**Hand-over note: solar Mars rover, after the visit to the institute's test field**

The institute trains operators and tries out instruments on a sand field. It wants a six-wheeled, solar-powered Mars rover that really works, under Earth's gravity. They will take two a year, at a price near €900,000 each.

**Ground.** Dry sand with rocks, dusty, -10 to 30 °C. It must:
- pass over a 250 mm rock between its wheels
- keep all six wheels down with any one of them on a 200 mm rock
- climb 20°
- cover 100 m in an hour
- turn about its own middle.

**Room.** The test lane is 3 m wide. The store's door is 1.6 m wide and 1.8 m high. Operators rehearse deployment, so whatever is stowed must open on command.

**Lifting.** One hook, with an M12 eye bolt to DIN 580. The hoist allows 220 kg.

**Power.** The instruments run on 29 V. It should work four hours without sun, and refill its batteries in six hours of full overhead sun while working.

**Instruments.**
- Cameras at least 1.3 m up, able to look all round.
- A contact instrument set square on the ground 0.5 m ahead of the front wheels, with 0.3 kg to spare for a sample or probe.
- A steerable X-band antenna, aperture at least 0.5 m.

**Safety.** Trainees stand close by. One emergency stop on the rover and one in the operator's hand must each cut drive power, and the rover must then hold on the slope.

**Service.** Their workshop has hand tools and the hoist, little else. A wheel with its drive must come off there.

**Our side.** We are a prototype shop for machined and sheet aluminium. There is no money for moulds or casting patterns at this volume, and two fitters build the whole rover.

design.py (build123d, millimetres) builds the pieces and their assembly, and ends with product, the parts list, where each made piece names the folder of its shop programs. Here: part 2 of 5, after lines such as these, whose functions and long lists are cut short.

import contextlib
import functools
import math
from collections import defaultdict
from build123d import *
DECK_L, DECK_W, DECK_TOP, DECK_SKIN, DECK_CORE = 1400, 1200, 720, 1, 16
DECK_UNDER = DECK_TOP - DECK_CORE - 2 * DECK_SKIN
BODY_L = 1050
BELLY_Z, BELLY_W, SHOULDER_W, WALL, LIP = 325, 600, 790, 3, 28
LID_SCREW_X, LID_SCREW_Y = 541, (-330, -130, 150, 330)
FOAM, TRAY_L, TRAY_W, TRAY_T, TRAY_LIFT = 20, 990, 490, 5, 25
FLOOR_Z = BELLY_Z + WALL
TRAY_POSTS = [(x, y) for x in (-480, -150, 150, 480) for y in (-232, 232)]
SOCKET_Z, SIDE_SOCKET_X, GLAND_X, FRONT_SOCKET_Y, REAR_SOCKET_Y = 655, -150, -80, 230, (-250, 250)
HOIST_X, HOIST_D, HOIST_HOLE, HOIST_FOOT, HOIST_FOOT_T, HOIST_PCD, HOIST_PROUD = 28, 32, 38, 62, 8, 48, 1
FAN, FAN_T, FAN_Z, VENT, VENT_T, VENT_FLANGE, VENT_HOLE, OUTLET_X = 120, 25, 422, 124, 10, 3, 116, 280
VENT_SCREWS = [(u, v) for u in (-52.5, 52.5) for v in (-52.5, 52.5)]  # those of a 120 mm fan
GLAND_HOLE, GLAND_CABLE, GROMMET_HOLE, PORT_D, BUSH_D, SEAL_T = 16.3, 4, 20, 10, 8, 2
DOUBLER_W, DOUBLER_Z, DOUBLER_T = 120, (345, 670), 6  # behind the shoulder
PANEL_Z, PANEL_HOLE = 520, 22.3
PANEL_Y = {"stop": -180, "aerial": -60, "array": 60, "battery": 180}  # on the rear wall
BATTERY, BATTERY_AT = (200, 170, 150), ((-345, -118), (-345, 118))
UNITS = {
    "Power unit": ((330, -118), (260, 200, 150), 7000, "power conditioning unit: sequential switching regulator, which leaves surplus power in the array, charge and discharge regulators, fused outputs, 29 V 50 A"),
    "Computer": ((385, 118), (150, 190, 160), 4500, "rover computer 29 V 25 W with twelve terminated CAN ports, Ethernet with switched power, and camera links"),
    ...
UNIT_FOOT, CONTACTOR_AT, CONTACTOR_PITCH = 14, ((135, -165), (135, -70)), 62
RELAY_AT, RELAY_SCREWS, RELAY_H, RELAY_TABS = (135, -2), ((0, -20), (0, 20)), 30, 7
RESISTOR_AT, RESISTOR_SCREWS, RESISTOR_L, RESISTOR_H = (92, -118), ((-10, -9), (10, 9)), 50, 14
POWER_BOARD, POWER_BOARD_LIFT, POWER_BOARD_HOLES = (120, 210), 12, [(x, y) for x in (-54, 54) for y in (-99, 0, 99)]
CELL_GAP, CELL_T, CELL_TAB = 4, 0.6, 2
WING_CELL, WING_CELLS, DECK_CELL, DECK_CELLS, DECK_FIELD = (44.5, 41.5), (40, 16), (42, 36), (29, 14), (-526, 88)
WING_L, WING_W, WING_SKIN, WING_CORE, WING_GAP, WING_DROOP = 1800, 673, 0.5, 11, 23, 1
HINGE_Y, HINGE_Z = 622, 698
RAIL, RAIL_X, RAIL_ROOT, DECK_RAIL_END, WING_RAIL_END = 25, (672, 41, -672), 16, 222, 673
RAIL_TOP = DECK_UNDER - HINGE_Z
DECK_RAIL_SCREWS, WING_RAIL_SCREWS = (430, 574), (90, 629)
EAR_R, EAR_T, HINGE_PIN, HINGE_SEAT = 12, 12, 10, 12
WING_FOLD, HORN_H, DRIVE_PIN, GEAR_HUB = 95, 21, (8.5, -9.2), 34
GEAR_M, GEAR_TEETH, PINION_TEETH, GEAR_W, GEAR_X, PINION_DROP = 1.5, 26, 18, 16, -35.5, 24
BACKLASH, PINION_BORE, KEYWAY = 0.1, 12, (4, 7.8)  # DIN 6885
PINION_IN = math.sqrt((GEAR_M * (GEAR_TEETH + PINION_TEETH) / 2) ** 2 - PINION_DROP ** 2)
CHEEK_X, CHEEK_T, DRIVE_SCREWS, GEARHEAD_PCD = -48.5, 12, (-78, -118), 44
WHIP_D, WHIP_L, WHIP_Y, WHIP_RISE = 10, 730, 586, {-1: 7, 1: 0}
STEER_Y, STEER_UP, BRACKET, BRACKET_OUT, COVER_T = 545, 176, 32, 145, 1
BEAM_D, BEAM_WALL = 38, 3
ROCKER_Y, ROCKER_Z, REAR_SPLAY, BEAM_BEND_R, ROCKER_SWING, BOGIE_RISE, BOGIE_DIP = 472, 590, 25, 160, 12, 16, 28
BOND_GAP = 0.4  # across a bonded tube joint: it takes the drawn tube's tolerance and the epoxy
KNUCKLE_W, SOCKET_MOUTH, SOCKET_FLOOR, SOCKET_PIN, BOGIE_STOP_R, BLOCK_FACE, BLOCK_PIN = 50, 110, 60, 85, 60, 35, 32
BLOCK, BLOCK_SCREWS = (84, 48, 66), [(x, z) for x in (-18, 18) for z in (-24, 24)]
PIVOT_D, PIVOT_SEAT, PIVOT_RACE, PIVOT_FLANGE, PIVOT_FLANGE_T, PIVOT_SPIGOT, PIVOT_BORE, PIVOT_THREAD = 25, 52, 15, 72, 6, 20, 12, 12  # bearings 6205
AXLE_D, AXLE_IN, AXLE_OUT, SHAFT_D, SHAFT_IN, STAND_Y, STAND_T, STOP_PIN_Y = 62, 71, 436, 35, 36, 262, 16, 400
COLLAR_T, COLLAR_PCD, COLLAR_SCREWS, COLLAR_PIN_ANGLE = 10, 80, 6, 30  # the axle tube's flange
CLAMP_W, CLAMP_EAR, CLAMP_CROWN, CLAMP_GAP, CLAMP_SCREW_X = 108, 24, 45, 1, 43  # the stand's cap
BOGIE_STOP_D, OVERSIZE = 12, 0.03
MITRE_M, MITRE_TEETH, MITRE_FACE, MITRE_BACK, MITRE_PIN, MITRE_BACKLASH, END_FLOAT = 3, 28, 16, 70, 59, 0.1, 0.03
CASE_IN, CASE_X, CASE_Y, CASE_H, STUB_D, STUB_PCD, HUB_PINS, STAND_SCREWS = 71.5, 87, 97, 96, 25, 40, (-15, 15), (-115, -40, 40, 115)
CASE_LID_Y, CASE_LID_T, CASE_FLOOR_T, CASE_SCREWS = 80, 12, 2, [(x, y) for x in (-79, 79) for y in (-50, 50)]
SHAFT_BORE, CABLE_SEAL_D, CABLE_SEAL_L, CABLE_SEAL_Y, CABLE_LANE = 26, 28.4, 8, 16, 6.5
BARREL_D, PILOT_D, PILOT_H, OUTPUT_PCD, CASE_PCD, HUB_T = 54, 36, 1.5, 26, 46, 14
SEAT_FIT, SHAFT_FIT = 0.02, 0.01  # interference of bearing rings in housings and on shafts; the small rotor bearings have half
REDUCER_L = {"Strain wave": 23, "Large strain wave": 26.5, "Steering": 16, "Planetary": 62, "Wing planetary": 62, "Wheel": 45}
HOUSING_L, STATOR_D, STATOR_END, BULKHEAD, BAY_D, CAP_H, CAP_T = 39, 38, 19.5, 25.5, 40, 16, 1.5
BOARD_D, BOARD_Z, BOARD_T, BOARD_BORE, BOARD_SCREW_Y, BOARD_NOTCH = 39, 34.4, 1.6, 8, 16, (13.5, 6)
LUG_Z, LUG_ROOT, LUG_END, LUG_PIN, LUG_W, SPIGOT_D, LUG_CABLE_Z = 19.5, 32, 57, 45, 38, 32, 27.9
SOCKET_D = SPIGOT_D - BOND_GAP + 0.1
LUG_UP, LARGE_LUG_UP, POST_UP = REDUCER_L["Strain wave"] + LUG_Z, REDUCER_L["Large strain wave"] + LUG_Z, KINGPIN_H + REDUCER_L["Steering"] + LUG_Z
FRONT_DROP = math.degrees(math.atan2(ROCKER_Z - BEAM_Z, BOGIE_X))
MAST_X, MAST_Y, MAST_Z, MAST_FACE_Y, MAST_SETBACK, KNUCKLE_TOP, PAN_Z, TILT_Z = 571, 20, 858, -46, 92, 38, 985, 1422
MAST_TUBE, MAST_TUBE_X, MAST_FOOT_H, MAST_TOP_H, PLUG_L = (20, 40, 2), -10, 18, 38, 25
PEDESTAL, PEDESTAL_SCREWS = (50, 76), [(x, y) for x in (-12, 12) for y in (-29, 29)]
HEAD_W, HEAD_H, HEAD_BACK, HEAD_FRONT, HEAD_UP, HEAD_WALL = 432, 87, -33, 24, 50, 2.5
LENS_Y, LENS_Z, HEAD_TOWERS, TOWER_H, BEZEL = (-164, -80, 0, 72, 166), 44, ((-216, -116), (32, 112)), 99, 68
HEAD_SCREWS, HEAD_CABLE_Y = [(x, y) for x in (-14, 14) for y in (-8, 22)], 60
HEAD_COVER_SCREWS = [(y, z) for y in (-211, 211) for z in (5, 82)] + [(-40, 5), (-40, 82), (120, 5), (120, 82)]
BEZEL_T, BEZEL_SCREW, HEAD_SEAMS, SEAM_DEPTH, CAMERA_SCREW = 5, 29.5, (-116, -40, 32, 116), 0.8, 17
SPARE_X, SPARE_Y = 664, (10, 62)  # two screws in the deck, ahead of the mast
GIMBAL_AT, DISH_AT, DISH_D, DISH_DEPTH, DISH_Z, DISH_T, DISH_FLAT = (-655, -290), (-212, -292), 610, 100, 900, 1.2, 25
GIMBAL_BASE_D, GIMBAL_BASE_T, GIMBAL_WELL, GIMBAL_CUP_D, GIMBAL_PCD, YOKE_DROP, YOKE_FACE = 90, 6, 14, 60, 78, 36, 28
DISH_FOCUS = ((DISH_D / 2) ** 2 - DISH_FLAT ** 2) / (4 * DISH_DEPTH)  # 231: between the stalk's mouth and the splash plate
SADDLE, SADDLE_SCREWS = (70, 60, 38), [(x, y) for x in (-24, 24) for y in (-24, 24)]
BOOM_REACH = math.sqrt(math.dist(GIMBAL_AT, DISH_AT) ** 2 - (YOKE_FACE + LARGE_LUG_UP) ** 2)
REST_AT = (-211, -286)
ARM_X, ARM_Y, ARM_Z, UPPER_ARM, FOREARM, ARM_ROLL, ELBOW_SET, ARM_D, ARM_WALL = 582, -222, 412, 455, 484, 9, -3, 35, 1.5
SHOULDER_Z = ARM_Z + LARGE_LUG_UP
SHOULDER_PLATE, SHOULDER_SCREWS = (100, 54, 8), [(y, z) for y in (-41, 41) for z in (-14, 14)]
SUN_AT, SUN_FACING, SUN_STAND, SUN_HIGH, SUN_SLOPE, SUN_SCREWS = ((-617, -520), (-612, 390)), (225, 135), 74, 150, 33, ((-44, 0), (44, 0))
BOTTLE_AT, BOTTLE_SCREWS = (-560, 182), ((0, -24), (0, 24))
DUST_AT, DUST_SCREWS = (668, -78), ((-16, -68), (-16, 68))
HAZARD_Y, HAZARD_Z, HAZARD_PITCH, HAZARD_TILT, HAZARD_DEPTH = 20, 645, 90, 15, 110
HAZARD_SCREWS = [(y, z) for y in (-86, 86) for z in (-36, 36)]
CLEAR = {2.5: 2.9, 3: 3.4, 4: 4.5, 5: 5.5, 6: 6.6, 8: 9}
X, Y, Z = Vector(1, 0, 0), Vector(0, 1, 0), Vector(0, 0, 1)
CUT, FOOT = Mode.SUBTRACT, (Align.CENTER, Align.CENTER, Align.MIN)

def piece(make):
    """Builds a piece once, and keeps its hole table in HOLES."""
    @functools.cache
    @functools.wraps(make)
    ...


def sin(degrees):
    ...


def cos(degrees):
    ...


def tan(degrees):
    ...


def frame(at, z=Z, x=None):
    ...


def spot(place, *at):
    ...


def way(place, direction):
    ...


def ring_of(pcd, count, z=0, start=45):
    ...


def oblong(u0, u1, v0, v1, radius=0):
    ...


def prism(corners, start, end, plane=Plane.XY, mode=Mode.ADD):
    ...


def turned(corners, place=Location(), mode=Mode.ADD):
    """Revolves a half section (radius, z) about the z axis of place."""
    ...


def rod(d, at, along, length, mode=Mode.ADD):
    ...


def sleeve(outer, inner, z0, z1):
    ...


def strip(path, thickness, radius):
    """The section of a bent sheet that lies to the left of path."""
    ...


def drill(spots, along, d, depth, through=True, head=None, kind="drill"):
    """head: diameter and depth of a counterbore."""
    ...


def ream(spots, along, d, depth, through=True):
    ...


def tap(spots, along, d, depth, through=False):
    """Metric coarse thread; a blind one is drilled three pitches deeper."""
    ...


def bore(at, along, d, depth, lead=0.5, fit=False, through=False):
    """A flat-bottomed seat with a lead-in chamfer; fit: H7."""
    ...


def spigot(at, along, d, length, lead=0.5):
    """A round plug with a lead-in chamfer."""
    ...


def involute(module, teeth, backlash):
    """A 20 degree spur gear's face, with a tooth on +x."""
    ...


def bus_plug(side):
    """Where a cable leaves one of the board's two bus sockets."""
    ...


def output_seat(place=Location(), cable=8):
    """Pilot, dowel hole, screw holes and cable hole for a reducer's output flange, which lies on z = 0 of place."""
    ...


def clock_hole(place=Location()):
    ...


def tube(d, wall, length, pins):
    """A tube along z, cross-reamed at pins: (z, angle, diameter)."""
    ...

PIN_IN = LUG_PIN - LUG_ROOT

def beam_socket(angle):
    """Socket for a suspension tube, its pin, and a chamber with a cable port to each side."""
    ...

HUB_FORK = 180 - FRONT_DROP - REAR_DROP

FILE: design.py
@piece
def make_rocker_hub():
    """z is the pivot, x the front arm."""
    half, middle, up = KNUCKLE_W / 2, HUB_FORK / 2, Vector(-sin(FRONT_DROP), -cos(FRONT_DROP))
    far = lambda s: (SOCKET_MOUTH * cos(HUB_FORK) - s * half * sin(HUB_FORK), SOCKET_MOUTH * sin(HUB_FORK) + s * half * cos(HUB_FORK), 2)
    with BuildPart() as p:
        prism([(SOCKET_MOUTH, -half, 2), (SOCKET_MOUTH, half, 2), (half / tan(middle), half, 40), far(-1), far(1), (-40 * cos(middle), -40 * sin(middle), 60)], -half, half)
        bore((0, 0, half), -Z, SHAFT_D, KNUCKLE_W, fit=True, through=True)
        beam_socket(0)
        beam_socket(HUB_FORK)
        ream([up * 36 + Z * z for z in HUB_PINS], -up, 8, 70)
    return p.part


@piece
def make_bogie_housing():
    """Takes two bearings."""
    half, tail = KNUCKLE_W / 2, -BOGIE_STOP_R - 14
    side = [(SOCKET_MOUTH, half, 2), (50, half, 20), (30, 36, 20), (-16, 36, 30), (tail, 12, 10)]
    with BuildPart() as p:
        prism(side + [(x, -y, r) for x, y, r in side[::-1]], -half, half)
        for s in (-1, 1):
            bore((0, 0, s * half), Z * -s, PIVOT_SEAT - SEAT_FIT, PIVOT_RACE, fit=True)
        ream([(-BOGIE_STOP_R, 0, half)], -Z, BOGIE_STOP_D, KNUCKLE_W)
        bore((0, 0, half - PIVOT_RACE), -Z, 46, KNUCKLE_W - 2 * PIVOT_RACE, lead=0, through=True)
        beam_socket(0)
    return p.part


@piece
def make_bogie_block():
    """The tube runs along x."""
    x, y, z = (size / 2 for size in BLOCK)
    fan = [(x, z, 8), (BOGIE_STOP_R + 16, 8, 14), (BOGIE_STOP_R + 14, -30, 40), (46, -58, 14)]
    with BuildPart() as p:
        prism(fan + [(-u, v, r) for u, v, r in fan[::-1]], -BLOCK_FACE, -y, Plane.XZ)
        prism(oblong(-x + 0.5, x - 0.5, -z, z - 0.5, 8), -y, y, Plane.XZ)
        with BuildSketch(Plane.XZ.offset(-BLOCK_FACE)):
            for start in (-FRONT_DROP - BOGIE_RISE, FRONT_DROP - BOGIE_DIP - 180):
                SlotArc(Edge.make_circle(BOGIE_STOP_R, start_angle=start + 0.17, end_angle=start + BOGIE_RISE + BOGIE_DIP - 0.17), BOGIE_STOP_D + 0.4)
        extrude(amount=BLOCK_FACE - y, mode=CUT)
        for s in (-1, 1):
            bore((s * (x - 0.5), 0, 0), X * -s, BEAM_D + BOND_GAP, x - 0.5, through=True)
        bore((0, BLOCK_FACE, 0), -Y, PIVOT_SPIGOT, BLOCK_FACE - 15, fit=True, through=True)
        drill([(u, -y, v) for u, v in BLOCK_SCREWS], Y, CLEAR[6], BLOCK_FACE + y, head=(11, 5))
        ream([(s * BLOCK_PIN, 0, z - 0.5) for s in (-1, 1)], -Z, 5, z + 26, through=False)
    return p.part


BOGIE_GAP = STEER_Y - BLOCK_FACE - ROCKER_Y - KNUCKLE_W / 2


@piece
def make_bogie_pin():
    """z = 0 on the block. The bearings slide on, and a locknut M25 x 1.5 clamps their inner rings and the spacer."""
    end, r, bore_r, plug = BOGIE_GAP + KNUCKLE_W, PIVOT_D / 2, PIVOT_BORE / 2, PIVOT_SPIGOT / 2 - 0.015
    with BuildPart() as p:
        turned([(bore_r, -14, -0.5), (plug, -14, -0.8), (plug, 0), (PIVOT_FLANGE / 2, 0), (PIVOT_FLANGE / 2, PIVOT_FLANGE_T, -0.5), (15, PIVOT_FLANGE_T), (15, BOGIE_GAP), (r, BOGIE_GAP),
                (r, end - 3.5), (11.4, end - 3.5), (11.4, end - 0.5), (r, end - 0.5), (r, end + PIVOT_THREAD, -1), (bore_r, end + PIVOT_THREAD, -0.5)])
        tap([(u, v, 0) for u, v in BLOCK_SCREWS], Z, 6, PIVOT_FLANGE_T, through=True)
    return p.part


@piece
def make_bogie_spacer():
    """As long as the housing's shoulders are apart, so that the nut's force doesn't cross the balls."""
    with BuildPart() as p:
        turned(oblong(PIVOT_D / 2 + 0.1, 16, 0, KNUCKLE_W - 2 * PIVOT_RACE, -0.3))
    return p.part


@piece
def make_rocker_shaft():
    """z is the distance from the rover's middle."""
    end, r, seat = ROCKER_Y + KNUCKLE_W / 2, SHAFT_D / 2, (SHAFT_D + SHAFT_FIT) / 2
    with BuildPart() as p:
        turned([(SHAFT_BORE / 2, SHAFT_IN), (r - 0.01, SHAFT_IN, -0.8), (r - 0.01, AXLE_IN - 1), (seat, AXLE_IN), (seat, AXLE_IN + 10), (19, AXLE_IN + 10), (19, AXLE_OUT - 10), (seat, AXLE_OUT - 10), (seat, AXLE_OUT), (r - 0.01, AXLE_OUT + 1), (r - 0.01, end, -0.8), (SHAFT_BORE / 2, end)])
        ream([(r, 0, z) for z in (MITRE_PIN, *(ROCKER_Y + z for z in HUB_PINS))], -X, 8, SHAFT_D)
        ream([(0, 19, STOP_PIN_Y)], -Y, 10, 38)
    return p.part


def collar_screws(z):
    """In an axle tube's frame: z is the distance from the rover's middle, x is up."""
    return ring_of(COLLAR_PCD, COLLAR_SCREWS, z, 90)


def collar_pin(z):
    return ring_of(COLLAR_PCD, 1, z, 90 - COLLAR_PIN_ANGLE)[0]


def axle_section():
    r, plug, seat, back = AXLE_D / 2, AXLE_D / 2 - 0.015, (55 - SEAT_FIT) / 2, CASE_Y + COLLAR_T
    return [(plug, AXLE_IN, -0.8), (plug, CASE_Y), (CASE_H / 2, CASE_Y), (CASE_H / 2, back, -0.5), (r, back, 2), (r, AXLE_OUT, -0.5),
            (seat, AXLE_OUT, -0.5), (seat, AXLE_OUT - 10), (25, AXLE_OUT - 10), (25, AXLE_IN + 10), (seat, AXLE_IN + 10), (seat, AXLE_IN, -0.5)]


@piece
def make_axle_tube():
    """Its flange is bolted to the differential's case. It takes two bearings 6907."""
    r, window = AXLE_D / 2, AXLE_D / 2 * sin(ROCKER_SWING + math.degrees(math.asin(10 / AXLE_D)))
    with BuildPart() as p:
        turned(axle_section())
        prism(oblong(-window, window, STOP_PIN_Y - 9, STOP_PIN_Y + 9, 3.5), -r, r, Plane.XZ, CUT)
        drill(collar_screws(CASE_Y), Z, CLEAR[8], COLLAR_T)
        ream([collar_pin(CASE_Y)], Z, 6, COLLAR_T)
        ream([(r, 0, STAND_Y)], -X, 8, 7)
    return p.part


STAND_H = ROCKER_Z - FLOOR_Z


def stand_plate():
    top = STAND_H - CLAMP_GAP / 2
    prism([(-130, 0), (130, 0), (130, 22, 6), (CLAMP_W / 2, top - 24, 20), (CLAMP_W / 2, top), (-CLAMP_W / 2, top), (-CLAMP_W / 2, top - 24, 20), (-130, 22, 6)], 0, STAND_T)
    prism([(-100, 26, 10), (100, 26, 10), (34, STAND_H - 52, 14), (-34, STAND_H - 52, 14)], 0, STAND_T, mode=CUT)


def cap_plate():
    low, shoulder = CLAMP_GAP / 2, CLAMP_SCREW_X - 8
    side = [(CLAMP_W / 2, low), (CLAMP_W / 2, low + CLAMP_EAR), (shoulder, low + CLAMP_EAR, 1), (shoulder, CLAMP_CROWN, 18)]
    prism(side + [(-x, *rest) for x, *rest in side[::-1]], 0, STAND_T)


@piece
def make_axle_stand():
    """The lower half of a split clamp on the axle tube."""
    with BuildPart() as p:
        stand_plate()
        bore((0, STAND_H, STAND_T), -Z, AXLE_D, STAND_T, fit=True, through=True)
        tap([(x, 0, STAND_T / 2) for x in STAND_SCREWS], Y, 6, 15)
        tap([(s * CLAMP_SCREW_X, STAND_H - CLAMP_GAP / 2, STAND_T / 2) for s in (-1, 1)], -Y, 8, 18)
    return p.part


@piece
def make_axle_cap():
    """Two screws draw it down across the gap, onto the tube."""
    with BuildPart() as p:
        cap_plate()
        bore((0, 0, STAND_T), -Z, AXLE_D, STAND_T, fit=True, through=True)
        drill([(s * CLAMP_SCREW_X, CLAMP_GAP / 2 + CLAMP_EAR, STAND_T / 2) for s in (-1, 1)], -Y, CLEAR[8], CLAMP_EAR)
        ream([(0, CLAMP_CROWN, STAND_T / 2)], -Y, 8, CLAMP_CROWN - AXLE_D / 2 + 0.4)
    return p.part


@piece
def make_differential_case():
    """With both tubes bolted on, it is the middle of one stiff axle."""
    with BuildPart() as p:
        prism(oblong(-CASE_X, CASE_X, -CASE_Y, CASE_Y, 16), -CASE_H / 2, CASE_H / 2)
        prism(oblong(-CASE_IN, CASE_IN, -CASE_IN, CASE_IN, 14), -CASE_H / 2, CASE_H / 2, mode=CUT)
        for s in (-1, 1):
            side = frame((0, 0, 0), Y * s, Z)
            bore((0, s * CASE_Y, 0), Y * -s, AXLE_D, CASE_Y - CASE_IN, fit=True, through=True)
            tap([spot(side, at) for at in collar_screws(CASE_Y)], Y * -s, 8, 17)
            ream([spot(side, collar_pin(CASE_Y))], Y * -s, 6, 12, through=False)
            bore((s * CASE_X, 0, 0), X * -s, STUB_D, CASE_X - CASE_IN, fit=True, through=True)
            tap([(s * CASE_X, at.X, at.Y) for at in ring_of(STUB_PCD, 4)], X * -s, 5, 10)
        tap([(x, y, CASE_H / 2) for x, y in CASE_SCREWS], -Z, 6, 15)
        tap([(x, y, -CASE_H / 2) for x, y in CASE_SCREWS], Z, 4, 8)
    return p.part


@piece
def make_differential_cover(lid):
    """The lid carries the hoist post."""
    thick = CASE_LID_T if lid else CASE_FLOOR_T
    with BuildPart() as p:
        prism(oblong(-CASE_X, CASE_X, -CASE_LID_Y, CASE_LID_Y, 6), 0, thick)
        drill([(x, y, thick) for x, y in CASE_SCREWS], -Z, CLEAR[6 if lid else 4], thick)
        if lid:
            tap([at + X * HOIST_X for at in ring_of(HOIST_PCD, 4, thick)], -Z, 6, thick, through=True)
        else:
            drill([(0, s * CABLE_SEAL_Y, thick) for s in (-1, 1)], -Z, SHAFT_BORE, thick)
    return p.part


LID_TOP = ROCKER_Z + CASE_H / 2 + CASE_LID_T
HOIST_H, HOIST_THREAD = DECK_TOP + HOIST_PROUD - LID_TOP, 24


@piece
def make_hoist_post():
    """Brings the lifting point up through the deck, over the centre of mass. Its top seats an eye bolt DIN 580 M12."""
    with BuildPart() as p:
        turned([(0, 0), (HOIST_FOOT / 2, 0), (HOIST_FOOT / 2, HOIST_FOOT_T, -0.5), (HOIST_D / 2, HOIST_FOOT_T, 2), (HOIST_D / 2, HOIST_H, -1), (0, HOIST_H)])
        tap([(0, 0, HOIST_H)], -Z, 12, HOIST_THREAD)
        drill(ring_of(HOIST_PCD, 4, HOIST_FOOT_T), -Z, CLEAR[6], HOIST_FOOT_T)
    return p.part


@piece
def make_mitre_gear(pinned):
    """The apex is the origin."""
    m, r = MITRE_M, MITRE_M * MITRE_TEETH / 2
    cone = r / cos(45)
    toe, base = 1 - MITRE_FACE / cone, cone * cos(20)
    roll = lambda radius: math.tan(math.acos(base / radius)) - math.acos(base / radius)
    half = lambda h: (cone + h) * ((math.pi * m - MITRE_BACKLASH) / (4 * cone) + roll(cone) - roll(max(cone + h, base)))
    heel = lambda h, across: Vector(r + h * cos(45), across, r - h * sin(45))
    heights = [m * k for k in (-1.6, -1, -0.5, 0, 0.5, 1)]
    flank = [heel(h, half(h)) for h in heights] + [heel(h, -half(h)) for h in heights[::-1]]
    tooth = Solid.make_loft([Wire.make_polygon([point * k for point in flank]) for k in (0.999, toe * 1.001)], ruled=True)
    root, back, inner = heel(-1.25 * m, 0), heel(-3.5 * m, 0), heel(-2.6 * m, 0) * toe
    with BuildPart() as p:
        turned([(SHAFT_D / 2, inner.Z), (inner.X, inner.Z), (root.X * toe, root.Z * toe), (root.X, root.Z), (back.X, back.Z), (28, back.Z), (28, MITRE_BACK), (SHAFT_D / 2, MITRE_BACK)])
        with PolarLocations(0, MITRE_TEETH):
            add(tooth)
        if pinned:
            ream([(28, 0, MITRE_PIN)], -X, 8, 56)
    return p.part


PINION_BUSH = (STUB_D + 0.06, SHAFT_D, 34, 50, CASE_IN - MITRE_BACK - END_FLOAT)  # its flange is faced to set the backlash
HINGE_BUSH = (HINGE_PIN + 0.08, HINGE_SEAT, EAR_T - 0.2, 16, 0.8)  # both bores allow for closing in the press


@piece
def make_bush(bore_d, seat, length, flange_d, flange):
    with BuildPart() as p:
        turned([(bore_d / 2, -flange, -0.2), (flange_d / 2, -flange), (flange_d / 2, 0), (seat / 2 + 0.02, 0), (seat / 2 + 0.02, length, -0.3), (bore_d / 2, length, -0.2)])
    return p.part


@piece
def make_pinion_stub():
    with BuildPart() as p:
        turned([(8, -6), (26, -6, -0.5), (26, 0), (STUB_D / 2 - 0.005, 0), (STUB_D / 2 - 0.005, 48, -1), (8, 48)])
        drill(ring_of(STUB_PCD, 4, -6), Z, CLEAR[5], 6)
    return p.part


# Body

TUB_PATH = [(-SHOULDER_W / 2 + LIP, DECK_UNDER), (-SHOULDER_W / 2, DECK_UNDER), (-BELLY_W / 2, BELLY_Z), (BELLY_W / 2, BELLY_Z), (SHOULDER_W / 2, DECK_UNDER), (SHOULDER_W / 2 - LIP, DECK_UNDER)]
WALL_PATH = [(BODY_L / 2 - WALL, BELLY_Z), (BODY_L / 2 - WALL, DECK_UNDER), (BODY_L / 2 + LIP, DECK_UNDER)][::-1]
WALL_NECK = DECK_UNDER - 4 * WALL
LEAN = math.degrees(math.atan2((SHOULDER_W - BELLY_W) / 2, DECK_UNDER - BELLY_Z))


def half_width(z):
    return BELLY_W / 2 + (z - BELLY_Z) * tan(LEAN)


def side_wall(side, x, z):
    """A frame on the outside of a side wall; its z points out, its x along the body."""
    return frame((x, side * half_width(z), z), (0, side * cos(LEAN), -sin(LEAN)), X)


def vent_holes(place):
    """The air hole and four screw holes, in a wall whose outside is z = 0 of place."""
    drill([place.position], way(place, -Z), VENT_HOLE, WALL)
    drill([spot(place, u, v, 0) for u, v in VENT_SCREWS], way(place, -Z), CLEAR[4], WALL)


def vent_window(u, v):
    return oblong(u - VENT / 2, u + VENT / 2, v - VENT / 2, v + VENT / 2, 3)


@piece
def make_tub():
    with BuildPart() as p:
        prism(strip(TUB_PATH, WALL, WALL), -BODY_L / 2 + WALL, BODY_L / 2 - WALL, Plane.YZ)
        for s in (-1, 1):
            for x, z, d in ((0, ROCKER_Z, AXLE_D + 6), (SIDE_SOCKET_X, SOCKET_Z, PANEL_HOLE), (GLAND_X, SOCKET_Z, GLAND_HOLE)):
                drill([side_wall(s, x, z).position], way(side_wall(s, x, z), -Z), d, WALL)
            vent_holes(side_wall(s, OUTLET_X, ROCKER_Z))
        drill([(x, s * STAND_Y, BELLY_Z) for x in STAND_SCREWS for s in (-1, 1)], Z, CLEAR[6], WALL)
        drill([(x, y, BELLY_Z) for x, y in TRAY_POSTS], Z, CLEAR[5], WALL)
    return p.part


SHOULDER_HOLES = [(ARM_Y, SHOULDER_Z, GROMMET_HOLE)] + [(ARM_Y + y, SHOULDER_Z + z, CLEAR[5]) for y, z in SHOULDER_SCREWS]
DOUBLER = oblong(ARM_Y - DOUBLER_W / 2, ARM_Y + DOUBLER_W / 2, *DOUBLER_Z, 6)


def wall_holes(end):
    """(y, z, diameter, room behind it) in the front (1) or rear (-1) wall, as seen in the wall's own frame."""
    centre = HAZARD_Y if end > 0 else 0
    spots = [(centre + y, HAZARD_Z + z, CLEAR[4], 14) for y, z in HAZARD_SCREWS] + [(centre, HAZARD_Z, GROMMET_HOLE, 24)]
    if end > 0:
        spots += [(FRONT_SOCKET_Y, SOCKET_Z, PANEL_HOLE, 44)]
        return spots + [(y, z, d, 14) for y, z, d in SHOULDER_HOLES]
    return spots + [(y, SOCKET_Z, PANEL_HOLE, 44) for y in REAR_SOCKET_Y] + [(y, PANEL_Z, PANEL_HOLE, 48) for y in PANEL_Y.values()]


@piece
def make_end_wall(end):
    neck = WALL_NECK
    with BuildPart() as p:
        prism(strip(WALL_PATH, WALL, WALL), -SHOULDER_W / 2, SHOULDER_W / 2, Plane.XZ)
        prism([(-BELLY_W / 2, BELLY_Z), (BELLY_W / 2, BELLY_Z), (half_width(neck), neck), (half_width(neck), DECK_TOP), (-half_width(neck), DECK_TOP), (-half_width(neck), neck)], 0, BODY_L, Plane.YZ, Mode.INTERSECT)
        drill([(LID_SCREW_X, end * y, DECK_UNDER) for y in LID_SCREW_Y], -Z, CLEAR[5], WALL)
        for y, z, d, _ in wall_holes(end):
            drill([(BODY_L / 2, y, z)], -X, d, WALL)
        if end < 0:
            vent_holes(frame((BODY_L / 2, 0, FAN_Z), X, Y))
    return p.part


@piece
def make_shoulder_doubler():
    """Bonded to the front wall, it takes the arm's moment to the floor and the deck."""
    with BuildPart() as p:
        prism(DOUBLER, 0, DOUBLER_T)
        for y, z, d in SHOULDER_HOLES:
            drill([(y, z, 0)], Z, d, DOUBLER_T)
    return p.part


@piece
def make_shoulder_insulation():
    with BuildPart() as p:
        prism(DOUBLER, 0, FOAM - DOUBLER_T)
        for y, z, d in SHOULDER_HOLES:
            drill([(y, z, 0)], Z, d + 14, FOAM - DOUBLER_T)
    return p.part


@piece
def make_axle_seal():
    """A dust lip, stretched over the axle tube where that leaves the sloping wall."""
    r = AXLE_D / 2 - 0.3
    with BuildPart() as p:
        rod(AXLE_D + 16, (0, 0, 0), Z, SEAL_T)
        prism(oblong(-r, r, -r / cos(LEAN), r / cos(LEAN), r), 0, SEAL_T, mode=CUT)
    return p.part


@piece
def make_floor_insulation():
    with BuildPart() as p:
        prism(oblong(-500, 500, -STAND_Y + STAND_T / 2 + 2, STAND_Y - STAND_T / 2 - 2, 3), 0, FOAM)
        drill([(x, y, 0) for x, y in TRAY_POSTS], Z, 22, FOAM)
    return p.part


@piece
def make_side_insulation():
    """The origin lies on the axle, x runs forward and y up the wall."""
    with BuildPart() as p:
        prism(oblong(-498, 498, -250, 98, 3), 0, FOAM)
        drill([(0, 0, 0)], Z, AXLE_D + 20, FOAM)
        for x, room in ((SIDE_SOCKET_X, 44), (GLAND_X, 32)):
            drill([(x, (SOCKET_Z - ROCKER_Z) / cos(LEAN), 0)], Z, room, FOAM)
        prism(vent_window(OUTLET_X, 0), 0, FOAM, mode=CUT)
    return p.part


@piece
def make_lid_insulation():
    """Bonded under the deck, it sinks between the tub's lips."""
    with BuildPart() as p:
        prism(oblong(-500, 500, LIP + 5 - SHOULDER_W / 2, SHOULDER_W / 2 - LIP - 5, 3), 0, FOAM)
        drill([(HOIST_X, 0, 0)], Z, HOIST_HOLE, FOAM)
        drill([(*REST_AT, 0)], Z, 16, FOAM)
    return p.part


@piece
def make_end_insulation(end):
    low, high = FLOOR_Z + 4, DECK_UNDER - 6
    with BuildPart() as p:
        prism([(-half_width(low) + 10, low, 3), (half_width(low) - 10, low, 3), (half_width(high) - 35, high, 3), (-half_width(high) + 35, high, 3)], 0, FOAM)
        centre = HAZARD_Y if end > 0 else 0
        prism(oblong(centre - 98, centre + 98, HAZARD_Z - 48, DECK_TOP, 6), 0, FOAM, mode=CUT)
        for y, z, _, room in wall_holes(end)[5:6 if end > 0 else None]:
            drill([(y, z, 0)], Z, room, FOAM)
        prism(DOUBLER if end > 0 else vent_window(0, FAN_Z), 0, FOAM, mode=CUT)
    return p.part


def unit_screws(size):
    return [(s * (size[0] + UNIT_FOOT) / 2, t * (size[1] / 2 - 14)) for s in (-1, 1) for t in (-1, 1)]


@piece
def make_tray():
    feet = [(x + u, y + v) for (x, y), size, *_ in UNITS.values() for u, v in unit_screws(size)]
    feet += [(x + u, y + v) for x, y in BATTERY_AT for u, v in unit_screws(BATTERY)]
    feet += [(x, y + s * CONTACTOR_PITCH / 2) for x, y in CONTACTOR_AT for s in (-1, 1)]
    with BuildPart() as p:
        prism(oblong(-TRAY_L / 2, TRAY_L / 2, -TRAY_W / 2, TRAY_W / 2, 10), 0, TRAY_T)
        drill([(x, y, TRAY_T) for x, y in TRAY_POSTS], -Z, CLEAR[5], TRAY_T)
        tap([(x, y, TRAY_T) for x, y in feet], -Z, 5, TRAY_T, through=True)
        tap([(RELAY_AT[0] + u, RELAY_AT[1] + v, TRAY_T) for u, v in RELAY_SCREWS], -Z, 4, TRAY_T, through=True)
        tap([(RESISTOR_AT[0] + u, RESISTOR_AT[1] + v, TRAY_T) for u, v in RESISTOR_SCREWS], -Z, 3, TRAY_T, through=True)
        tap([(x, y, TRAY_T) for x, y in POWER_BOARD_HOLES], -Z, 3, TRAY_T, through=True)
    return p.part


@piece
def make_post(d, length, threaded):
    """An insert potted into a panel."""
    with BuildPart() as p:
        turned([(0, 0), (d / 2, 0, -0.3), (d / 2, length, -0.3), (0, length)])
        if threaded:
            tap([(0, 0, length)], -Z, 5, length, through=True)
        else:
            drill([(0, 0, length)], -Z, CLEAR[5], length)
    return p.part


@piece
def make_unit(size):
    """An electronics box with feet and a row of sockets on its lid."""
    x, y, high = size[0] / 2, size[1] / 2, size[2]
    with BuildPart() as p:
        prism(oblong(-x - UNIT_FOOT, x + UNIT_FOOT, -y, y, 3), 0, 4)
        prism(oblong(-x, x, -y, y, 4), 4, high)
        for v in (-26, 0, 26):
            prism(oblong(-22, 22, v - 7, v + 7, 3), high, high + 8)
        drill([(u, v, 4) for u, v in unit_screws(size)], -Z, CLEAR[5], 4)
    return p.part


@piece
def make_contactor():
    with BuildPart() as p:
        prism(oblong(-14, 14, -39, 39, 8), 0, 4)
        rod(44, (0, 0, 0), Z, 58)
        for s in (-1, 1):
            rod(8, (0, s * 12, 58), Z, 10)
        drill([(0, s * CONTACTOR_PITCH / 2, 4) for s in (-1, 1)], -Z, CLEAR[5], 4)
    return p.part


@piece
def make_relay():
    with BuildPart() as p:
        prism(oblong(-14, 14, -25, 25, 4), 0, 3)
        prism(oblong(-14, 14, -14, 14, 2), 3, RELAY_H)
        for s in (-1, 1):
            rod(4, (0, s * RELAY_TABS, RELAY_H), Z, 6)
        drill([(u, v, 3) for u, v in RELAY_SCREWS], -Z, CLEAR[4], 3)
    return p.part


@piece
def make_resistor():
    """In an aluminium case, with a terminal at each end."""
    with BuildPart() as p:
        prism(oblong(-14, 14, -14, 14, 1), 0, 2)
        prism([(-6.5, 2), (6.5, 2), (6.5, RESISTOR_H, 3), (-6.5, RESISTOR_H, 3)], -14, 14, Plane.XZ)
        rod(3, (0, -RESISTOR_L / 2, RESISTOR_H / 2), Y, RESISTOR_L)
        drill([(u, v, 2) for u, v in RESISTOR_SCREWS], -Z, CLEAR[3], 2)
    return p.part


@piece
def make_fan():
    """Frame, struts and hub."""
    with BuildPart() as p:
        prism(oblong(-FAN / 2, FAN / 2, -FAN / 2, FAN / 2, 5), 0, FAN_T)
        rod(VENT_HOLE, (0, 0, 0), Z, FAN_T, CUT)
        rod(44, (0, 0, 2), Z, FAN_T - 2)
        for corners in (oblong(-FAN / 2 + 1, FAN / 2 - 1, -2, 2), oblong(-2, 2, -FAN / 2 + 1, FAN / 2 - 1)):
            prism(corners, FAN_T - 3, FAN_T)
        drill([(u, v, 0) for u, v in VENT_SCREWS], Z, CLEAR[4], FAN_T)
    return p.part


@piece
def make_vent():
    """Louvres over a dust mat and a flap, which the fan's air opens."""
    with BuildPart() as p:
        prism(vent_window(0, 0), 0, VENT_T)
        for v in range(-45, 46, 9):
            half = math.sqrt((VENT_HOLE / 2) ** 2 - (abs(v) + 5) ** 2)
            prism(oblong(-half, half, v - 3.5, v + 3.5, 2), 0, VENT_T, mode=CUT)
        drill([(u, v, VENT_T) for u, v in VENT_SCREWS], -Z, CLEAR[4], VENT_T, head=(8, VENT_T - VENT_FLANGE))
    return p.part


@piece
def make_power_board():
    with BuildPart() as p:
        prism(oblong(-POWER_BOARD[0] / 2, POWER_BOARD[0] / 2, -POWER_BOARD[1] / 2, POWER_BOARD[1] / 2, 3), 0, BOARD_T)
        drill([(x, y, 0) for x, y in POWER_BOARD_HOLES], Z, 3.2, BOARD_T)
    return p.part


@piece
def make_panel_switch(mushroom):
    """For a 22 mm panel hole, IEC 60947-5-1."""
    with BuildPart() as p:
        knob = [(9, 8), (9, 18), (20, 18), (20, 30, 7), (0, 30)] if mushroom else [(0, 8)]
        turned([(0, -42), (10, -42), (10, -16), (11, -16), (11, 0), (15, 0), (15, 8), *knob])
        if not mushroom:
            prism(oblong(-4, 4, -14, 14, 3), 8, 24)
    return p.part


# Deck and wings


def stands_on_deck():
    """Where screws come down into the deck's threaded inserts."""
    suns = [spot(Pos(*at) * Rot(0, 0, facing), u, v, 0) for at, facing in zip(SUN_AT, SUN_FACING) for u, v in SUN_SCREWS]
    gimbal = [at + Vector(*GIMBAL_AT) for at in ring_of(GIMBAL_PCD, 4)]
    return [(at.X, at.Y) for at in suns + gimbal] + [(c[0] + u, c[1] + v) for c, spots in ((BOTTLE_AT, BOTTLE_SCREWS), (DUST_AT, DUST_SCREWS)) for u, v in spots]


PEDESTAL_Y = MAST_FACE_Y + REDUCER_L["Planetary"] + LUG_Z
DECK_TAPPED = stands_on_deck() + [(SPARE_X, y) for y in SPARE_Y]
DECK_BLIND = [(s * LID_SCREW_X, y) for s in (-1, 1) for y in LID_SCREW_Y]

DECK_RAIL_SPOTS = [(x, s * y) for x in RAIL_X for s in (-1, 1) for y in DECK_RAIL_SCREWS]
DECK_THROUGH = DECK_RAIL_SPOTS + [(MAST_X + u, PEDESTAL_Y + v) for u, v in PEDESTAL_SCREWS] + [REST_AT]
ARRAY_PORT, DUST_PORT = (-127, 502), (DUST_AT[0] - 16, DUST_AT[1])
DECK_PORTS = [(MAST_X, PEDESTAL_Y), BOTTLE_AT, DUST_PORT, *SUN_AT, *((ARRAY_PORT[0], s * ARRAY_PORT[1]) for s in (-1, 1))]
WING_SPOTS, WING_BLIND = ([(x, y) for x in rails for y in WING_RAIL_SCREWS] for rails in (RAIL_X[::2], RAIL_X[1:2]))
WING_X0, WING_PORT = DECK_L / 2 - WING_L, (-89, 131)
INSERT_D = 14


@piece
def make_deck_layer(which):
    """Top skin, bottom skin, or the honeycomb between them."""
    thick = DECK_CORE if which == "core" else DECK_SKIN
    with BuildPart() as p:
        prism(oblong(-DECK_L / 2, DECK_L / 2, -DECK_W / 2, DECK_W / 2, 2), 0, thick)
        drill([(x, y, 0) for x, y in DECK_TAPPED + DECK_THROUGH + DECK_BLIND * (which != "top")], Z, INSERT_D + 0.2 if which == "core" else CLEAR[5], thick)
        drill(DECK_PORTS, Z, PORT_D, thick)
        drill([GIMBAL_AT], Z, GIMBAL_CUP_D + 0.5, thick)
        drill([(HOIST_X, 0)], Z, HOIST_HOLE, thick)
    return p.part


def wing_marks(spots):
    """Spots given from the hinge, in the frame of the wing's middle line, where both wings are alike."""
    middle = WING_GAP + WING_W / 2
    return sorted({(x, s * round(abs(y - middle), 1), 0) for x, y in spots for s in (-1, 1)})


@piece
def make_wing_layer(which):
    thick = WING_CORE if which == "core" else WING_SKIN
    with BuildPart() as p:
        prism(oblong(WING_X0, DECK_L / 2, -WING_W / 2, WING_W / 2, 2), 0, thick)
        drill(wing_marks(WING_SPOTS + WING_BLIND * (which != "top")), Z, INSERT_D + 0.2 if which == "core" else CLEAR[5], thick)
        drill(wing_marks([WING_PORT]), Z, PORT_D, thick)
    return p.part


def cell_field(x0, y0, pitch, counts, reliefs):
    """counts: cells in each row along x."""
    gap, corners = CELL_GAP / 2, []
    for row, count in enumerate(counts):
        low, high = y0 + row * pitch[1] + gap, y0 + (row + 1) * pitch[1] - gap
        corners += [(x0 + gap + CELL_TAB * (row > 0), low), (x0 + count * pitch[0] - gap, low), (x0 + count * pitch[0] - gap, high)]
        for k in range(count - 1, 0, -1):
            x = x0 + k * pitch[0]
            corners += [(x + gap, high), (x + gap, low + CELL_TAB), (x - gap, low + CELL_TAB), (x - gap, high)]
        corners.append((x0 + gap + CELL_TAB * (row < len(counts) - 1), high))
    holes_in_it = [Wire.make_circle(d / 2, Plane((x, y, 0))) for x, y, d in reliefs]
    return Face(Wire.make_polygon(corners), holes_in_it)


@piece
def make_wing_cells():
    x0, y0 = WING_X0 + (WING_L - WING_CELL[0] * WING_CELLS[0]) / 2, -WING_CELL[1] * WING_CELLS[1] / 2
    with BuildPart() as p:
        extrude(cell_field(x0, y0, WING_CELL, [WING_CELLS[0]] * WING_CELLS[1], [(x, y, 11) for x, y, _ in wing_marks(WING_SPOTS)]), CELL_T, dir=Z)
    return p.part


@piece
def make_deck_cells(side):
    """Two rows on the right end short of the dust plate."""
    y0 = DECK_FIELD[1] if side > 0 else -DECK_FIELD[1] - DECK_CELL[1] * DECK_CELLS[1]
    counts = [DECK_CELLS[0] - 2 * (side < 0 and row >= DECK_CELLS[1] - 2) for row in range(DECK_CELLS[1])]
    reliefs = [(x, y, 11) for x, y in DECK_RAIL_SPOTS if y * side > 0 and x > DECK_FIELD[0]] + [(*REST_AT, 20)] * (side < 0)
    with BuildPart() as p:
        extrude(cell_field(DECK_FIELD[0], y0, DECK_CELL, counts, reliefs), CELL_T, dir=Z)
    return p.part


def turned_about_hinge(y, z, angle):
    return y * cos(angle) - z * sin(angle), y * sin(angle) + z * cos(angle)


def ear_corners(way_out):
    """A wing's ear has a heel, on which the open wing rests against the end of the deck's rail; the deck's ear has a horn, which ends the fold."""
    low = RAIL_TOP - RAIL
    if way_out > 0:
        heel = [(*turned_about_hinge(-RAIL_ROOT, z, WING_DROOP), 1) for z in (-9, low + 0.3)]
        return [(21, low), (21, RAIL_TOP), (RAIL_ROOT, RAIL_TOP, 6.5), (8, EAR_R, 9), (-EAR_R, EAR_R, EAR_R - 0.5), (-EAR_R, -3, 8.5), heel[0], (heel[1][0], low, 1)]
    horn = [turned_about_hinge(y, RAIL_TOP, WING_FOLD) for y in (HORN_H, EAR_R)]
    return [(-21, low), (-21, RAIL_TOP), (-17, RAIL_TOP, 3), (-15, horn[0][1], 2), (*horn[0], 0.5), (horn[1][0], EAR_R, 3), (EAR_R, EAR_R, EAR_R - 0.5), (EAR_R, -8, 7), (3 - RAIL_ROOT, low)]


def rail(way_out, end, screws, solid_to):
    """A channel along y from a hinge ear on the x axis; way_out is 1 for a wing's rail, -1 for the deck's."""
    half, low, s = RAIL / 2, RAIL_TOP - RAIL, way_out
    prism(oblong(*sorted((s * RAIL_ROOT, s * end)), low, RAIL_TOP), -half, half, Plane.YZ)
    prism(ear_corners(s), *sorted((-s * half, -s * (half - EAR_T))), Plane.YZ)
    bore((-s * half, 0, 0), X * s, HINGE_SEAT, EAR_T, lead=0.3, fit=True, through=True)
    marks = [solid_to - 9, *sorted(y for y in screws if y > solid_to), end + 6]
    for a, b in zip(marks, marks[1:]):
        if b - a > 45:
            prism(oblong(-half + 2.5, half - 2.5, *sorted((s * (a + 9), s * (b - 9))), 6.5), low + 2.5, RAIL_TOP, mode=CUT)


@piece
def make_deck_rail(kind):
    """kind: "front", "drive", or the side (-1, 1) of a rear rail, which holds a whip."""
    screws = [HINGE_Y - y for y in DECK_RAIL_SCREWS]
    with BuildPart() as p:
        rail(-1, DECK_RAIL_END, screws, 130 if kind == "drive" else 58)
        tap([(0, -y, RAIL_TOP) for y in screws], -Z, 5, 12)
        if kind == "drive":
            tap([(-RAIL / 2, y, RAIL_TOP - RAIL / 2) for y in DRIVE_SCREWS], X, 6, 16)
        elif kind != "front":
            back = Vector(-kind * cos(WHIP_RISE[kind]), 0, sin(WHIP_RISE[kind]))
            drill([Vector(0, WHIP_Y - HINGE_Y, RAIL_TOP - RAIL / 2 - 2) + back * 14], -back, WHIP_D + 0.1, 28)
    return p.part


@piece
def make_wing_rail(driven):
    with BuildPart() as p:
        rail(1, WING_RAIL_END, WING_RAIL_SCREWS, 30)
        if driven:
            ream([(-RAIL / 2, *DRIVE_PIN)], X, 6, EAR_T)
            drill([(0, y, RAIL_TOP) for y in WING_RAIL_SCREWS], -Z, CLEAR[5], RAIL)
        else:
            tap([(0, y, RAIL_TOP) for y in WING_RAIL_SCREWS], -Z, 5, 12)
    return p.part


JOURNAL = [(HINGE_SEAT / 2 + 0.02, -RAIL / 2), (HINGE_SEAT / 2 + 0.02, -0.5, -0.3), (HINGE_PIN / 2 - 0.02, -0.5)]


@piece
def make_hinge_pin():
    """Groove for a clip DIN 6799 8."""
    r, end = HINGE_PIN / 2 - 0.02, RAIL / 2 + 0.2
    with BuildPart() as p:
        turned([(0, -RAIL / 2 - 2), (8, -RAIL / 2 - 2, -0.5), (8, -RAIL / 2), *JOURNAL, (r, end), (4, end), (4, end + 1.05), (r, end + 1.05), (r, end + 3.5, -0.5), (0, end + 3.5)])
    return p.part


GEAR_PHASE = math.degrees(math.atan2(-PINION_DROP, -PINION_IN))


@piece
def make_hinge_gear():
    """A tooth on +x faces the pinion. A pin in its hub drives the wing's ear."""
    r, hub = HINGE_PIN / 2 - 0.02, -RAIL / 2 - 0.5
    with BuildPart() as p:
        turned([(0, CHEEK_X + 1), (r, CHEEK_X + 1, -0.5), (r, GEAR_X), (GEAR_HUB / 2, GEAR_X), (GEAR_HUB / 2, hub, -0.5), (8, hub), (8, -RAIL / 2), *JOURNAL, (r, RAIL / 2, -0.5), (0, RAIL / 2)])
        extrude(Pos(0, 0, GEAR_X) * involute(GEAR_M, GEAR_TEETH, BACKLASH), GEAR_W, dir=Z)
        ream([(*turned_about_hinge(*DRIVE_PIN, -GEAR_PHASE), hub)], -Z, 6, 9, through=False)
    return p.part


@piece
def make_wing_pinion():
    """Keyway DIN 6885 4 x 4."""
    with BuildPart() as p:
        extrude(involute(GEAR_M, PINION_TEETH, BACKLASH), GEAR_W, dir=Z)
        bore((0, 0, GEAR_W), -Z, PINION_BORE, GEAR_W, lead=0.3, fit=True, through=True)
        prism(oblong(0, KEYWAY[1], -KEYWAY[0] / 2, KEYWAY[0] / 2), 0, GEAR_W, mode=CUT)
    return p.part


GEARHEAD_SCREWS = [Vector(-PINION_IN, -PINION_DROP) + at for at in ring_of(GEARHEAD_PCD, 4, 0, 45)[1:]]


@piece
def make_drive_bracket():
    """x is the wing's y and y is up, about the hinge."""
    low, foot = RAIL_TOP - RAIL, -RAIL / 2 - CHEEK_X
    with BuildPart() as p:
        prism([(-130, RAIL_TOP - 1, 2), (-130, low, 2), (-64, low, 20), (-46, -52, 12), (4, -52, 22), (EAR_R, -8, 8), (EAR_R, EAR_R, 11), (-10, EAR_R, 8), (-19, RAIL_TOP - 1, 9)], 0, CHEEK_T)
        prism([(-130, RAIL_TOP - 1, 2), (-130, low, 2), (-68, low, 2), (-68, RAIL_TOP - 1, 2)], CHEEK_T, foot)
        bore((0, 0, CHEEK_T), -Z, HINGE_SEAT, CHEEK_T, lead=0.3, fit=True, through=True)
        bore((-PINION_IN, -PINION_DROP, 0), Z, 32.05, 3.2, lead=0.3)
        bore((-PINION_IN, -PINION_DROP, CHEEK_T), -Z, 16, CHEEK_T - 3.2, lead=0, through=True)
        drill([at + Z * CHEEK_T for at in GEARHEAD_SCREWS], -Z, CLEAR[4], CHEEK_T, head=(7.5, 4.5))
        drill([(y, RAIL_TOP - RAIL / 2, 0) for y in DRIVE_SCREWS], Z, CLEAR[6], foot)
    return p.part


@piece
def make_gear_guard():
    """Shrouds the pinion up to the hinge gear's tips, so that no finger reaches the mesh."""
    inner, length = GEAR_M * (PINION_TEETH + 2) + 2.4, GEAR_W + 6
    with BuildPart() as p:
        sleeve(inner + 4, inner, 0, length)
        rod(GEAR_M * (GEAR_TEETH + 2) + 2.4, (PINION_IN, PINION_DROP, 0), Z, length, CUT)
    return p.part


@piece
def make_junction_box():
    with BuildPart() as p:
        prism(oblong(-22, 22, -16, 16, 4), 0, 12)
    return p.part


# Mast and head

PEDESTAL_H = MAST_Z - LUG_ROOT - DECK_TOP
PAN_TOP = PAN_Z + REDUCER_L["Strain wave"] + HOUSING_L
MAST_TUBE_L = TILT_Z - LUG_ROOT - MAST_TOP_H - PAN_TOP - MAST_FOOT_H
PLUG_INSET = MAST_TUBE[2] + BOND_GAP / 2
MAST_PLUG = oblong(MAST_TUBE_X - MAST_TUBE[0] / 2 + PLUG_INSET, MAST_TUBE_X + MAST_TUBE[0] / 2 - PLUG_INSET, PLUG_INSET - MAST_TUBE[1] / 2, MAST_TUBE[1] / 2 - PLUG_INSET, 2)


@piece
def make_pedestal():
    x, y = PEDESTAL[0] / 2, PEDESTAL[1] / 2
    with BuildPart() as p:
        prism(oblong(-x, x, -y, y, 4), 0, PEDESTAL_H - 26)
        prism(oblong(-x + 1, x - 1, -22, 22, 4), PEDESTAL_H - 26, PEDESTAL_H)
        bore((0, 0, PEDESTAL_H), -Z, SOCKET_D, 26)
        bore((0, 0, PEDESTAL_H - 26), -Z, 26, 12, lead=0, through=True)
        bore((0, 0, 0), Z, 42, PEDESTAL_H - 38, lead=0)
        tap([(u, v, 0) for u, v in PEDESTAL_SCREWS], Z, 5, 13)
        ream([(0, 22, PEDESTAL_H - PIN_IN)], -Y, 4, 44)
    return p.part


@piece
def make_mast_knuckle():
    """In the frame of the raise actuator: x is up, y forward, z across."""
    column, low = Vector(0, -MAST_SETBACK, MAST_Y - MAST_FACE_Y), KNUCKLE_TOP - 8
    with BuildPart() as p:
        prism([(KNUCKLE_TOP, -27), (KNUCKLE_TOP, 27), (-27, 27, 27), (-27, -27, 27)], -HUB_T, PILOT_H)
        prism([(27, -HUB_T), (27, 22, 10), (column.Y + 22, column.Z + 27, 20), (column.Y - 27, column.Z + 27, 26), (column.Y - 27, column.Z - 22, 20), (-27, -HUB_T)], low, KNUCKLE_TOP, Plane.YZ)
        output_seat()
        drill([column + Vector(KNUCKLE_TOP, at.X, at.Y) for at in ring_of(CASE_PCD, 4)], -X, CLEAR[3], 8)
        drill([column + X * KNUCKLE_TOP], -X, 16, 8)
    return p.part


@piece
def make_pan_column():
    """z = 0 is the pan output."""
    foot, r = MAST_Z + KNUCKLE_TOP - PAN_Z, BARREL_D / 2
    with BuildPart() as p:
        turned([(19, foot, -0.5), (r, foot, -0.5), (r, PILOT_H, -0.3), (PILOT_D / 2 + 0.03, PILOT_H, -0.3), (PILOT_D / 2 + 0.03, 0), (4, 0), (4, -9.5), (19, -9.5)])
        drill(ring_of(OUTPUT_PCD, 4), -Z, CLEAR[4], 9.5)
        clock_hole()
        tap(ring_of(CASE_PCD, 4, foot), Z, 3, 9)
    return p.part


@piece
def make_mast_foot():
    """Closes the pan housing and plugs into the mast tube."""
    with BuildPart() as p:
        rod(BARREL_D, (0, 0, 0), Z, MAST_FOOT_H)
        spigot((0, 0, 0), -Z, BAY_D - 0.1, 1.5, 0.3)
        prism(MAST_PLUG, MAST_FOOT_H, MAST_FOOT_H + PLUG_L)
        bore((0, 0, -1.5), Z, 37, MAST_FOOT_H - 1.5, lead=0)
        drill(ring_of(CASE_PCD, 4, MAST_FOOT_H, 0), -Z, CLEAR[3], MAST_FOOT_H, head=(5.8, MAST_FOOT_H - 8.8))
        drill([(MAST_TUBE_X, 0, MAST_FOOT_H + PLUG_L)], -Z, 11, PLUG_L + 4)
    return p.part


@piece
def make_mast_tube():
    x, y, wall = MAST_TUBE[0] / 2, MAST_TUBE[1] / 2, MAST_TUBE[2]
    with BuildPart() as p:
        prism(oblong(-x, x, -y, y, 3), 0, MAST_TUBE_L)
        prism(oblong(-x + wall, x - wall, -y + wall, y - wall, 1), 0, MAST_TUBE_L, mode=CUT)
    return p.part


@piece
def make_mast_top():
    with BuildPart() as p:
        prism(oblong(-23, 21, -24, 24, 8), 0, 9)
        rod(40, (0, 0, 9), Z, MAST_TOP_H - 9)
        prism(MAST_PLUG, -PLUG_L, 0)
        bore((0, 0, MAST_TOP_H), -Z, SOCKET_D, 32)
        drill([(MAST_TUBE_X, 0, -PLUG_L)], Z, 11, PLUG_L + 6)
        ream([(0, 20, MAST_TOP_H - PIN_IN)], -Y, 4, 40)
    return p.part


DRUM_END, HEAD_SEAT_END = -32, 60


@piece
def make_head_bracket():
    """In the frame of the tilt actuator: x is up, z runs to the right. The drum holds the cable's bend."""
    with BuildPart() as p:
        rod(BARREL_D, (0, 0, DRUM_END), Z, PILOT_H - DRUM_END)
        prism([(HEAD_UP, -21), (HEAD_UP, 21), (0, 27), (0, -27)], -26, PILOT_H)
        prism(oblong(HEAD_UP - 9, HEAD_UP, -21, 21), PILOT_H, HEAD_SEAT_END)
        bore((0, 0, PILOT_H), -Z, PILOT_D + 0.05, PILOT_H, lead=0.3)
        bore((0, 0, DRUM_END), Z, BAY_D, -DRUM_END - 9.5)
        drill(ring_of(OUTPUT_PCD, 4), -Z, CLEAR[4], 9.5)
        clock_hole()
        drill([(0, 0, 0)], -Z, 8, 9.5)
        tap(ring_of(CASE_PCD, 4, DRUM_END), Z, 3, 8.5)
        drill([(HEAD_UP, -x, LUG_UP - y) for x, y in HEAD_SCREWS], -X, CLEAR[4], 9)
        drill([(HEAD_UP, 0, LUG_UP - HEAD_CABLE_Y)], -X, 8, HEAD_UP - 19)
    return p.part


def head_corners():
    corners = [(-HEAD_W / 2, 0), (HEAD_W / 2, 0), (HEAD_W / 2, HEAD_H)]
    for a, b in HEAD_TOWERS[::-1]:
        corners += [(b, HEAD_H, 6.5), (b, TOWER_H, 2), (a, TOWER_H, 2)] + [(a, HEAD_H, 6.5)] * (a > -HEAD_W / 2)
    return corners


FRAMED = LENS_Y[:2] + LENS_Y[3:]
BEZEL_SCREWS = [(s * BEZEL_SCREW, t * BEZEL_SCREW) for s in (-1, 1) for t in (-1, 1)]


def camera_screws(flanged):
    return [(at.X, at.Y) for at in ring_of(2 * math.sqrt(2) * CAMERA_SCREW, 6, 0, 0)] if flanged else [(s * CAMERA_SCREW, s * CAMERA_SCREW) for s in (-1, 1)]


@piece
def make_head():
    """Three bays in a row for five cameras, open at the back."""
    y, w, top = HEAD_W / 2, HEAD_WALL, HEAD_H - HEAD_WALL
    with BuildPart() as p:
        prism(head_corners(), HEAD_BACK, HEAD_FRONT, Plane.YZ)
        for seam in HEAD_SEAMS:
            prism([(HEAD_FRONT - SEAM_DEPTH, seam), (HEAD_FRONT + 1, seam - SEAM_DEPTH - 1), (HEAD_FRONT + 1, seam + SEAM_DEPTH + 1)], 0, TOWER_H, mode=CUT)
        for corners in (oblong(-y + w, -46, w, top, 18), oblong(-34, 114, 9, top, 12), oblong(126, y - w, w, top, 18)):
            prism(corners, HEAD_BACK, HEAD_FRONT - 3, Plane.YZ, CUT)
        prism(oblong(-60, 140, LENS_Z - 12, LENS_Z + 12), HEAD_BACK, HEAD_BACK + 26, Plane.YZ, CUT)
        drill([(HEAD_FRONT, centre, LENS_Z) for centre in LENS_Y], -X, 20, 3)
        drill([(HEAD_FRONT, centre + u, LENS_Z + v) for centre in LENS_Y for u, v in camera_screws(centre not in FRAMED)], -X, CLEAR[3], 3)
        tap([(HEAD_FRONT, centre + u, LENS_Z + v) for centre in FRAMED for u, v in BEZEL_SCREWS], -X, 3, 3, through=True)
        tap([(HEAD_BACK, u, v) for u, v in HEAD_COVER_SCREWS], X, 3, 8)
        tap([(x, v, 0) for x, v in HEAD_SCREWS], Z, 4, 9, through=True)
        drill([(0, HEAD_CABLE_Y, 0)], Z, BUSH_D, 9)
    return p.part


@piece
def make_bezel():
    half = BEZEL / 2
    with BuildPart() as p:
        prism(oblong(-half, half, -half, half, 3), 0, BEZEL_T)
        prism(oblong(5 - half, half - 5, 5 - half, half - 5, 10), 0, BEZEL_T, mode=CUT)
        drill([(u, v, BEZEL_T) for u, v in BEZEL_SCREWS], -Z, CLEAR[3], BEZEL_T)
    return p.part


@piece
def make_head_cover():
    with BuildPart() as p:
        prism(head_corners(), 0, 1.5)
        drill([(u, v, 0) for u, v in HEAD_COVER_SCREWS], Z, CLEAR[3], 1.5)
    return p.part


@piece
def make_head_end_frame():
    with BuildPart() as p:
        prism(oblong(HEAD_BACK, HEAD_FRONT, 0, HEAD_H, 2), 0, 3)
        prism(oblong(HEAD_BACK + 8, HEAD_FRONT - 8, 9, HEAD_H - 9, 3), 0, 3, mode=CUT)
    return p.part


@piece
def make_lens_hood(d, length):
    with BuildPart() as p:
        turned([(8.5, -2.8), (9.95, -2.8, -0.3), (9.95, 0), (d / 2, 0), (d / 2, length, -0.5), (d / 2 - 2, length), (d / 2 - 2, 3), (8.5, 3)])
    return p.part


@piece
def make_camera(lens, flanged=False):
    """z = 0 is the face that is screwed to the wall."""
    with BuildPart() as p:
        prism(oblong(-21, 21, -21, 21, 3), -24, 0)
        if flanged:
            rod(56, (0, 0, 0), -Z, 12)
        turned([(0, 0), (8, 0), (8, lens, 4), (0, lens)])
        tap([(u, v, 0) for u, v in camera_screws(flanged)], -Z, 3, 8)
    return p.part


# Dish


@piece
def make_gimbal_base():
    """z = 0 is the housing's rear face; +z points down, and the closed cup, which is the housing's cap, hangs in the deck."""
    well, cup, top, seat = BARREL_D / 2 + 0.05, GIMBAL_CUP_D / 2, -GIMBAL_WELL, GIMBAL_BASE_T - GIMBAL_WELL
    with BuildPart() as p:
        turned([(18.5, 0), (well, 0), (well, top, -0.5), (GIMBAL_BASE_D / 2, top, -0.8), (GIMBAL_BASE_D / 2, seat), (cup, seat), (cup, CAP_H, -0.5), (BUSH_D / 2, CAP_H), (BUSH_D / 2, CAP_H - CAP_T), (18.5, CAP_H - CAP_T)])
        drill(ring_of(CASE_PCD, 4, CAP_H), -Z, CLEAR[3], CAP_H, head=(6, 3.2))
        drill([(*bus_plug(1), CAP_H)], -Z, 5, CAP_T)
        drill(ring_of(GIMBAL_PCD, 4, seat), -Z, CLEAR[5], GIMBAL_BASE_T)
    return p.part


YOKE_SECOND = frame((YOKE_FACE, 0, -YOKE_DROP), X, Y)


@piece
def make_yoke():
    """Joins two output flanges at a right angle, in the dish gimbal and in the shoulder."""
    r, front = BARREL_D / 2, YOKE_FACE + PILOT_H
    with BuildPart() as p:
        prism([(front, -r), (front, r), (-r, r, r), (-r, -r, r)], -HUB_T, PILOT_H)
        prism([(-r, -HUB_T), (-r, -YOKE_DROP - r, r), (r, -YOKE_DROP - r, r), (r, -HUB_T)], YOKE_FACE - HUB_T, front, Plane.YZ)
        output_seat()
        output_seat(YOKE_SECOND)
    return p.part


BOOM_L = BOOM_REACH - LUG_ROOT + SADDLE[0] / 2 - 8


@piece
def make_boom():
    with BuildPart() as p:
        tube(ARM_D, ARM_WALL, BOOM_L, [(PIN_IN, 0, 4)])
        drill([(0, ARM_D / 2, BOOM_REACH - LUG_ROOT)], -Y, BUSH_D, 4)
    return p.part


@piece
def make_saddle():
    x, y, z = (size / 2 for size in SADDLE)
    with BuildPart() as p:
        prism([(-y, z), (y, z), (y, 0, 6), (14, -z - 1, 6), (-14, -z - 1, 6), (-y, 0, 6)], -x, x, Plane.YZ)
        bore((-x, 0, 0), X, ARM_D + BOND_GAP, 2 * x - 8, lead=0.3)
        tap([(u, v, z) for u, v in SADDLE_SCREWS], -Z, 4, 9)
        drill([(0, 0, z)], -Z, BUSH_D, 4)
    return p.part


def dish_face(radius):
    return (radius ** 2 - DISH_FLAT ** 2) / (4 * DISH_FOCUS)


def dish_back(radius):
    return dish_face(radius) - DISH_T * math.hypot(1, radius / (2 * DISH_FOCUS))


def dish_curve(under):
    """The paraboloid's face, or its back, as three Bezier points (radius, z) from the flat centre to the rim."""
    height, rim = dish_back if under else dish_face, DISH_D / 2 + under * DISH_T * sin(math.degrees(math.atan2(DISH_D, 4 * DISH_FOCUS)))
    middle, start = (DISH_FLAT + rim) / 2, -DISH_T * under
    return [(DISH_FLAT, start), (middle, 2 * height(middle) - (start + height(rim)) / 2), (rim, height(rim))]
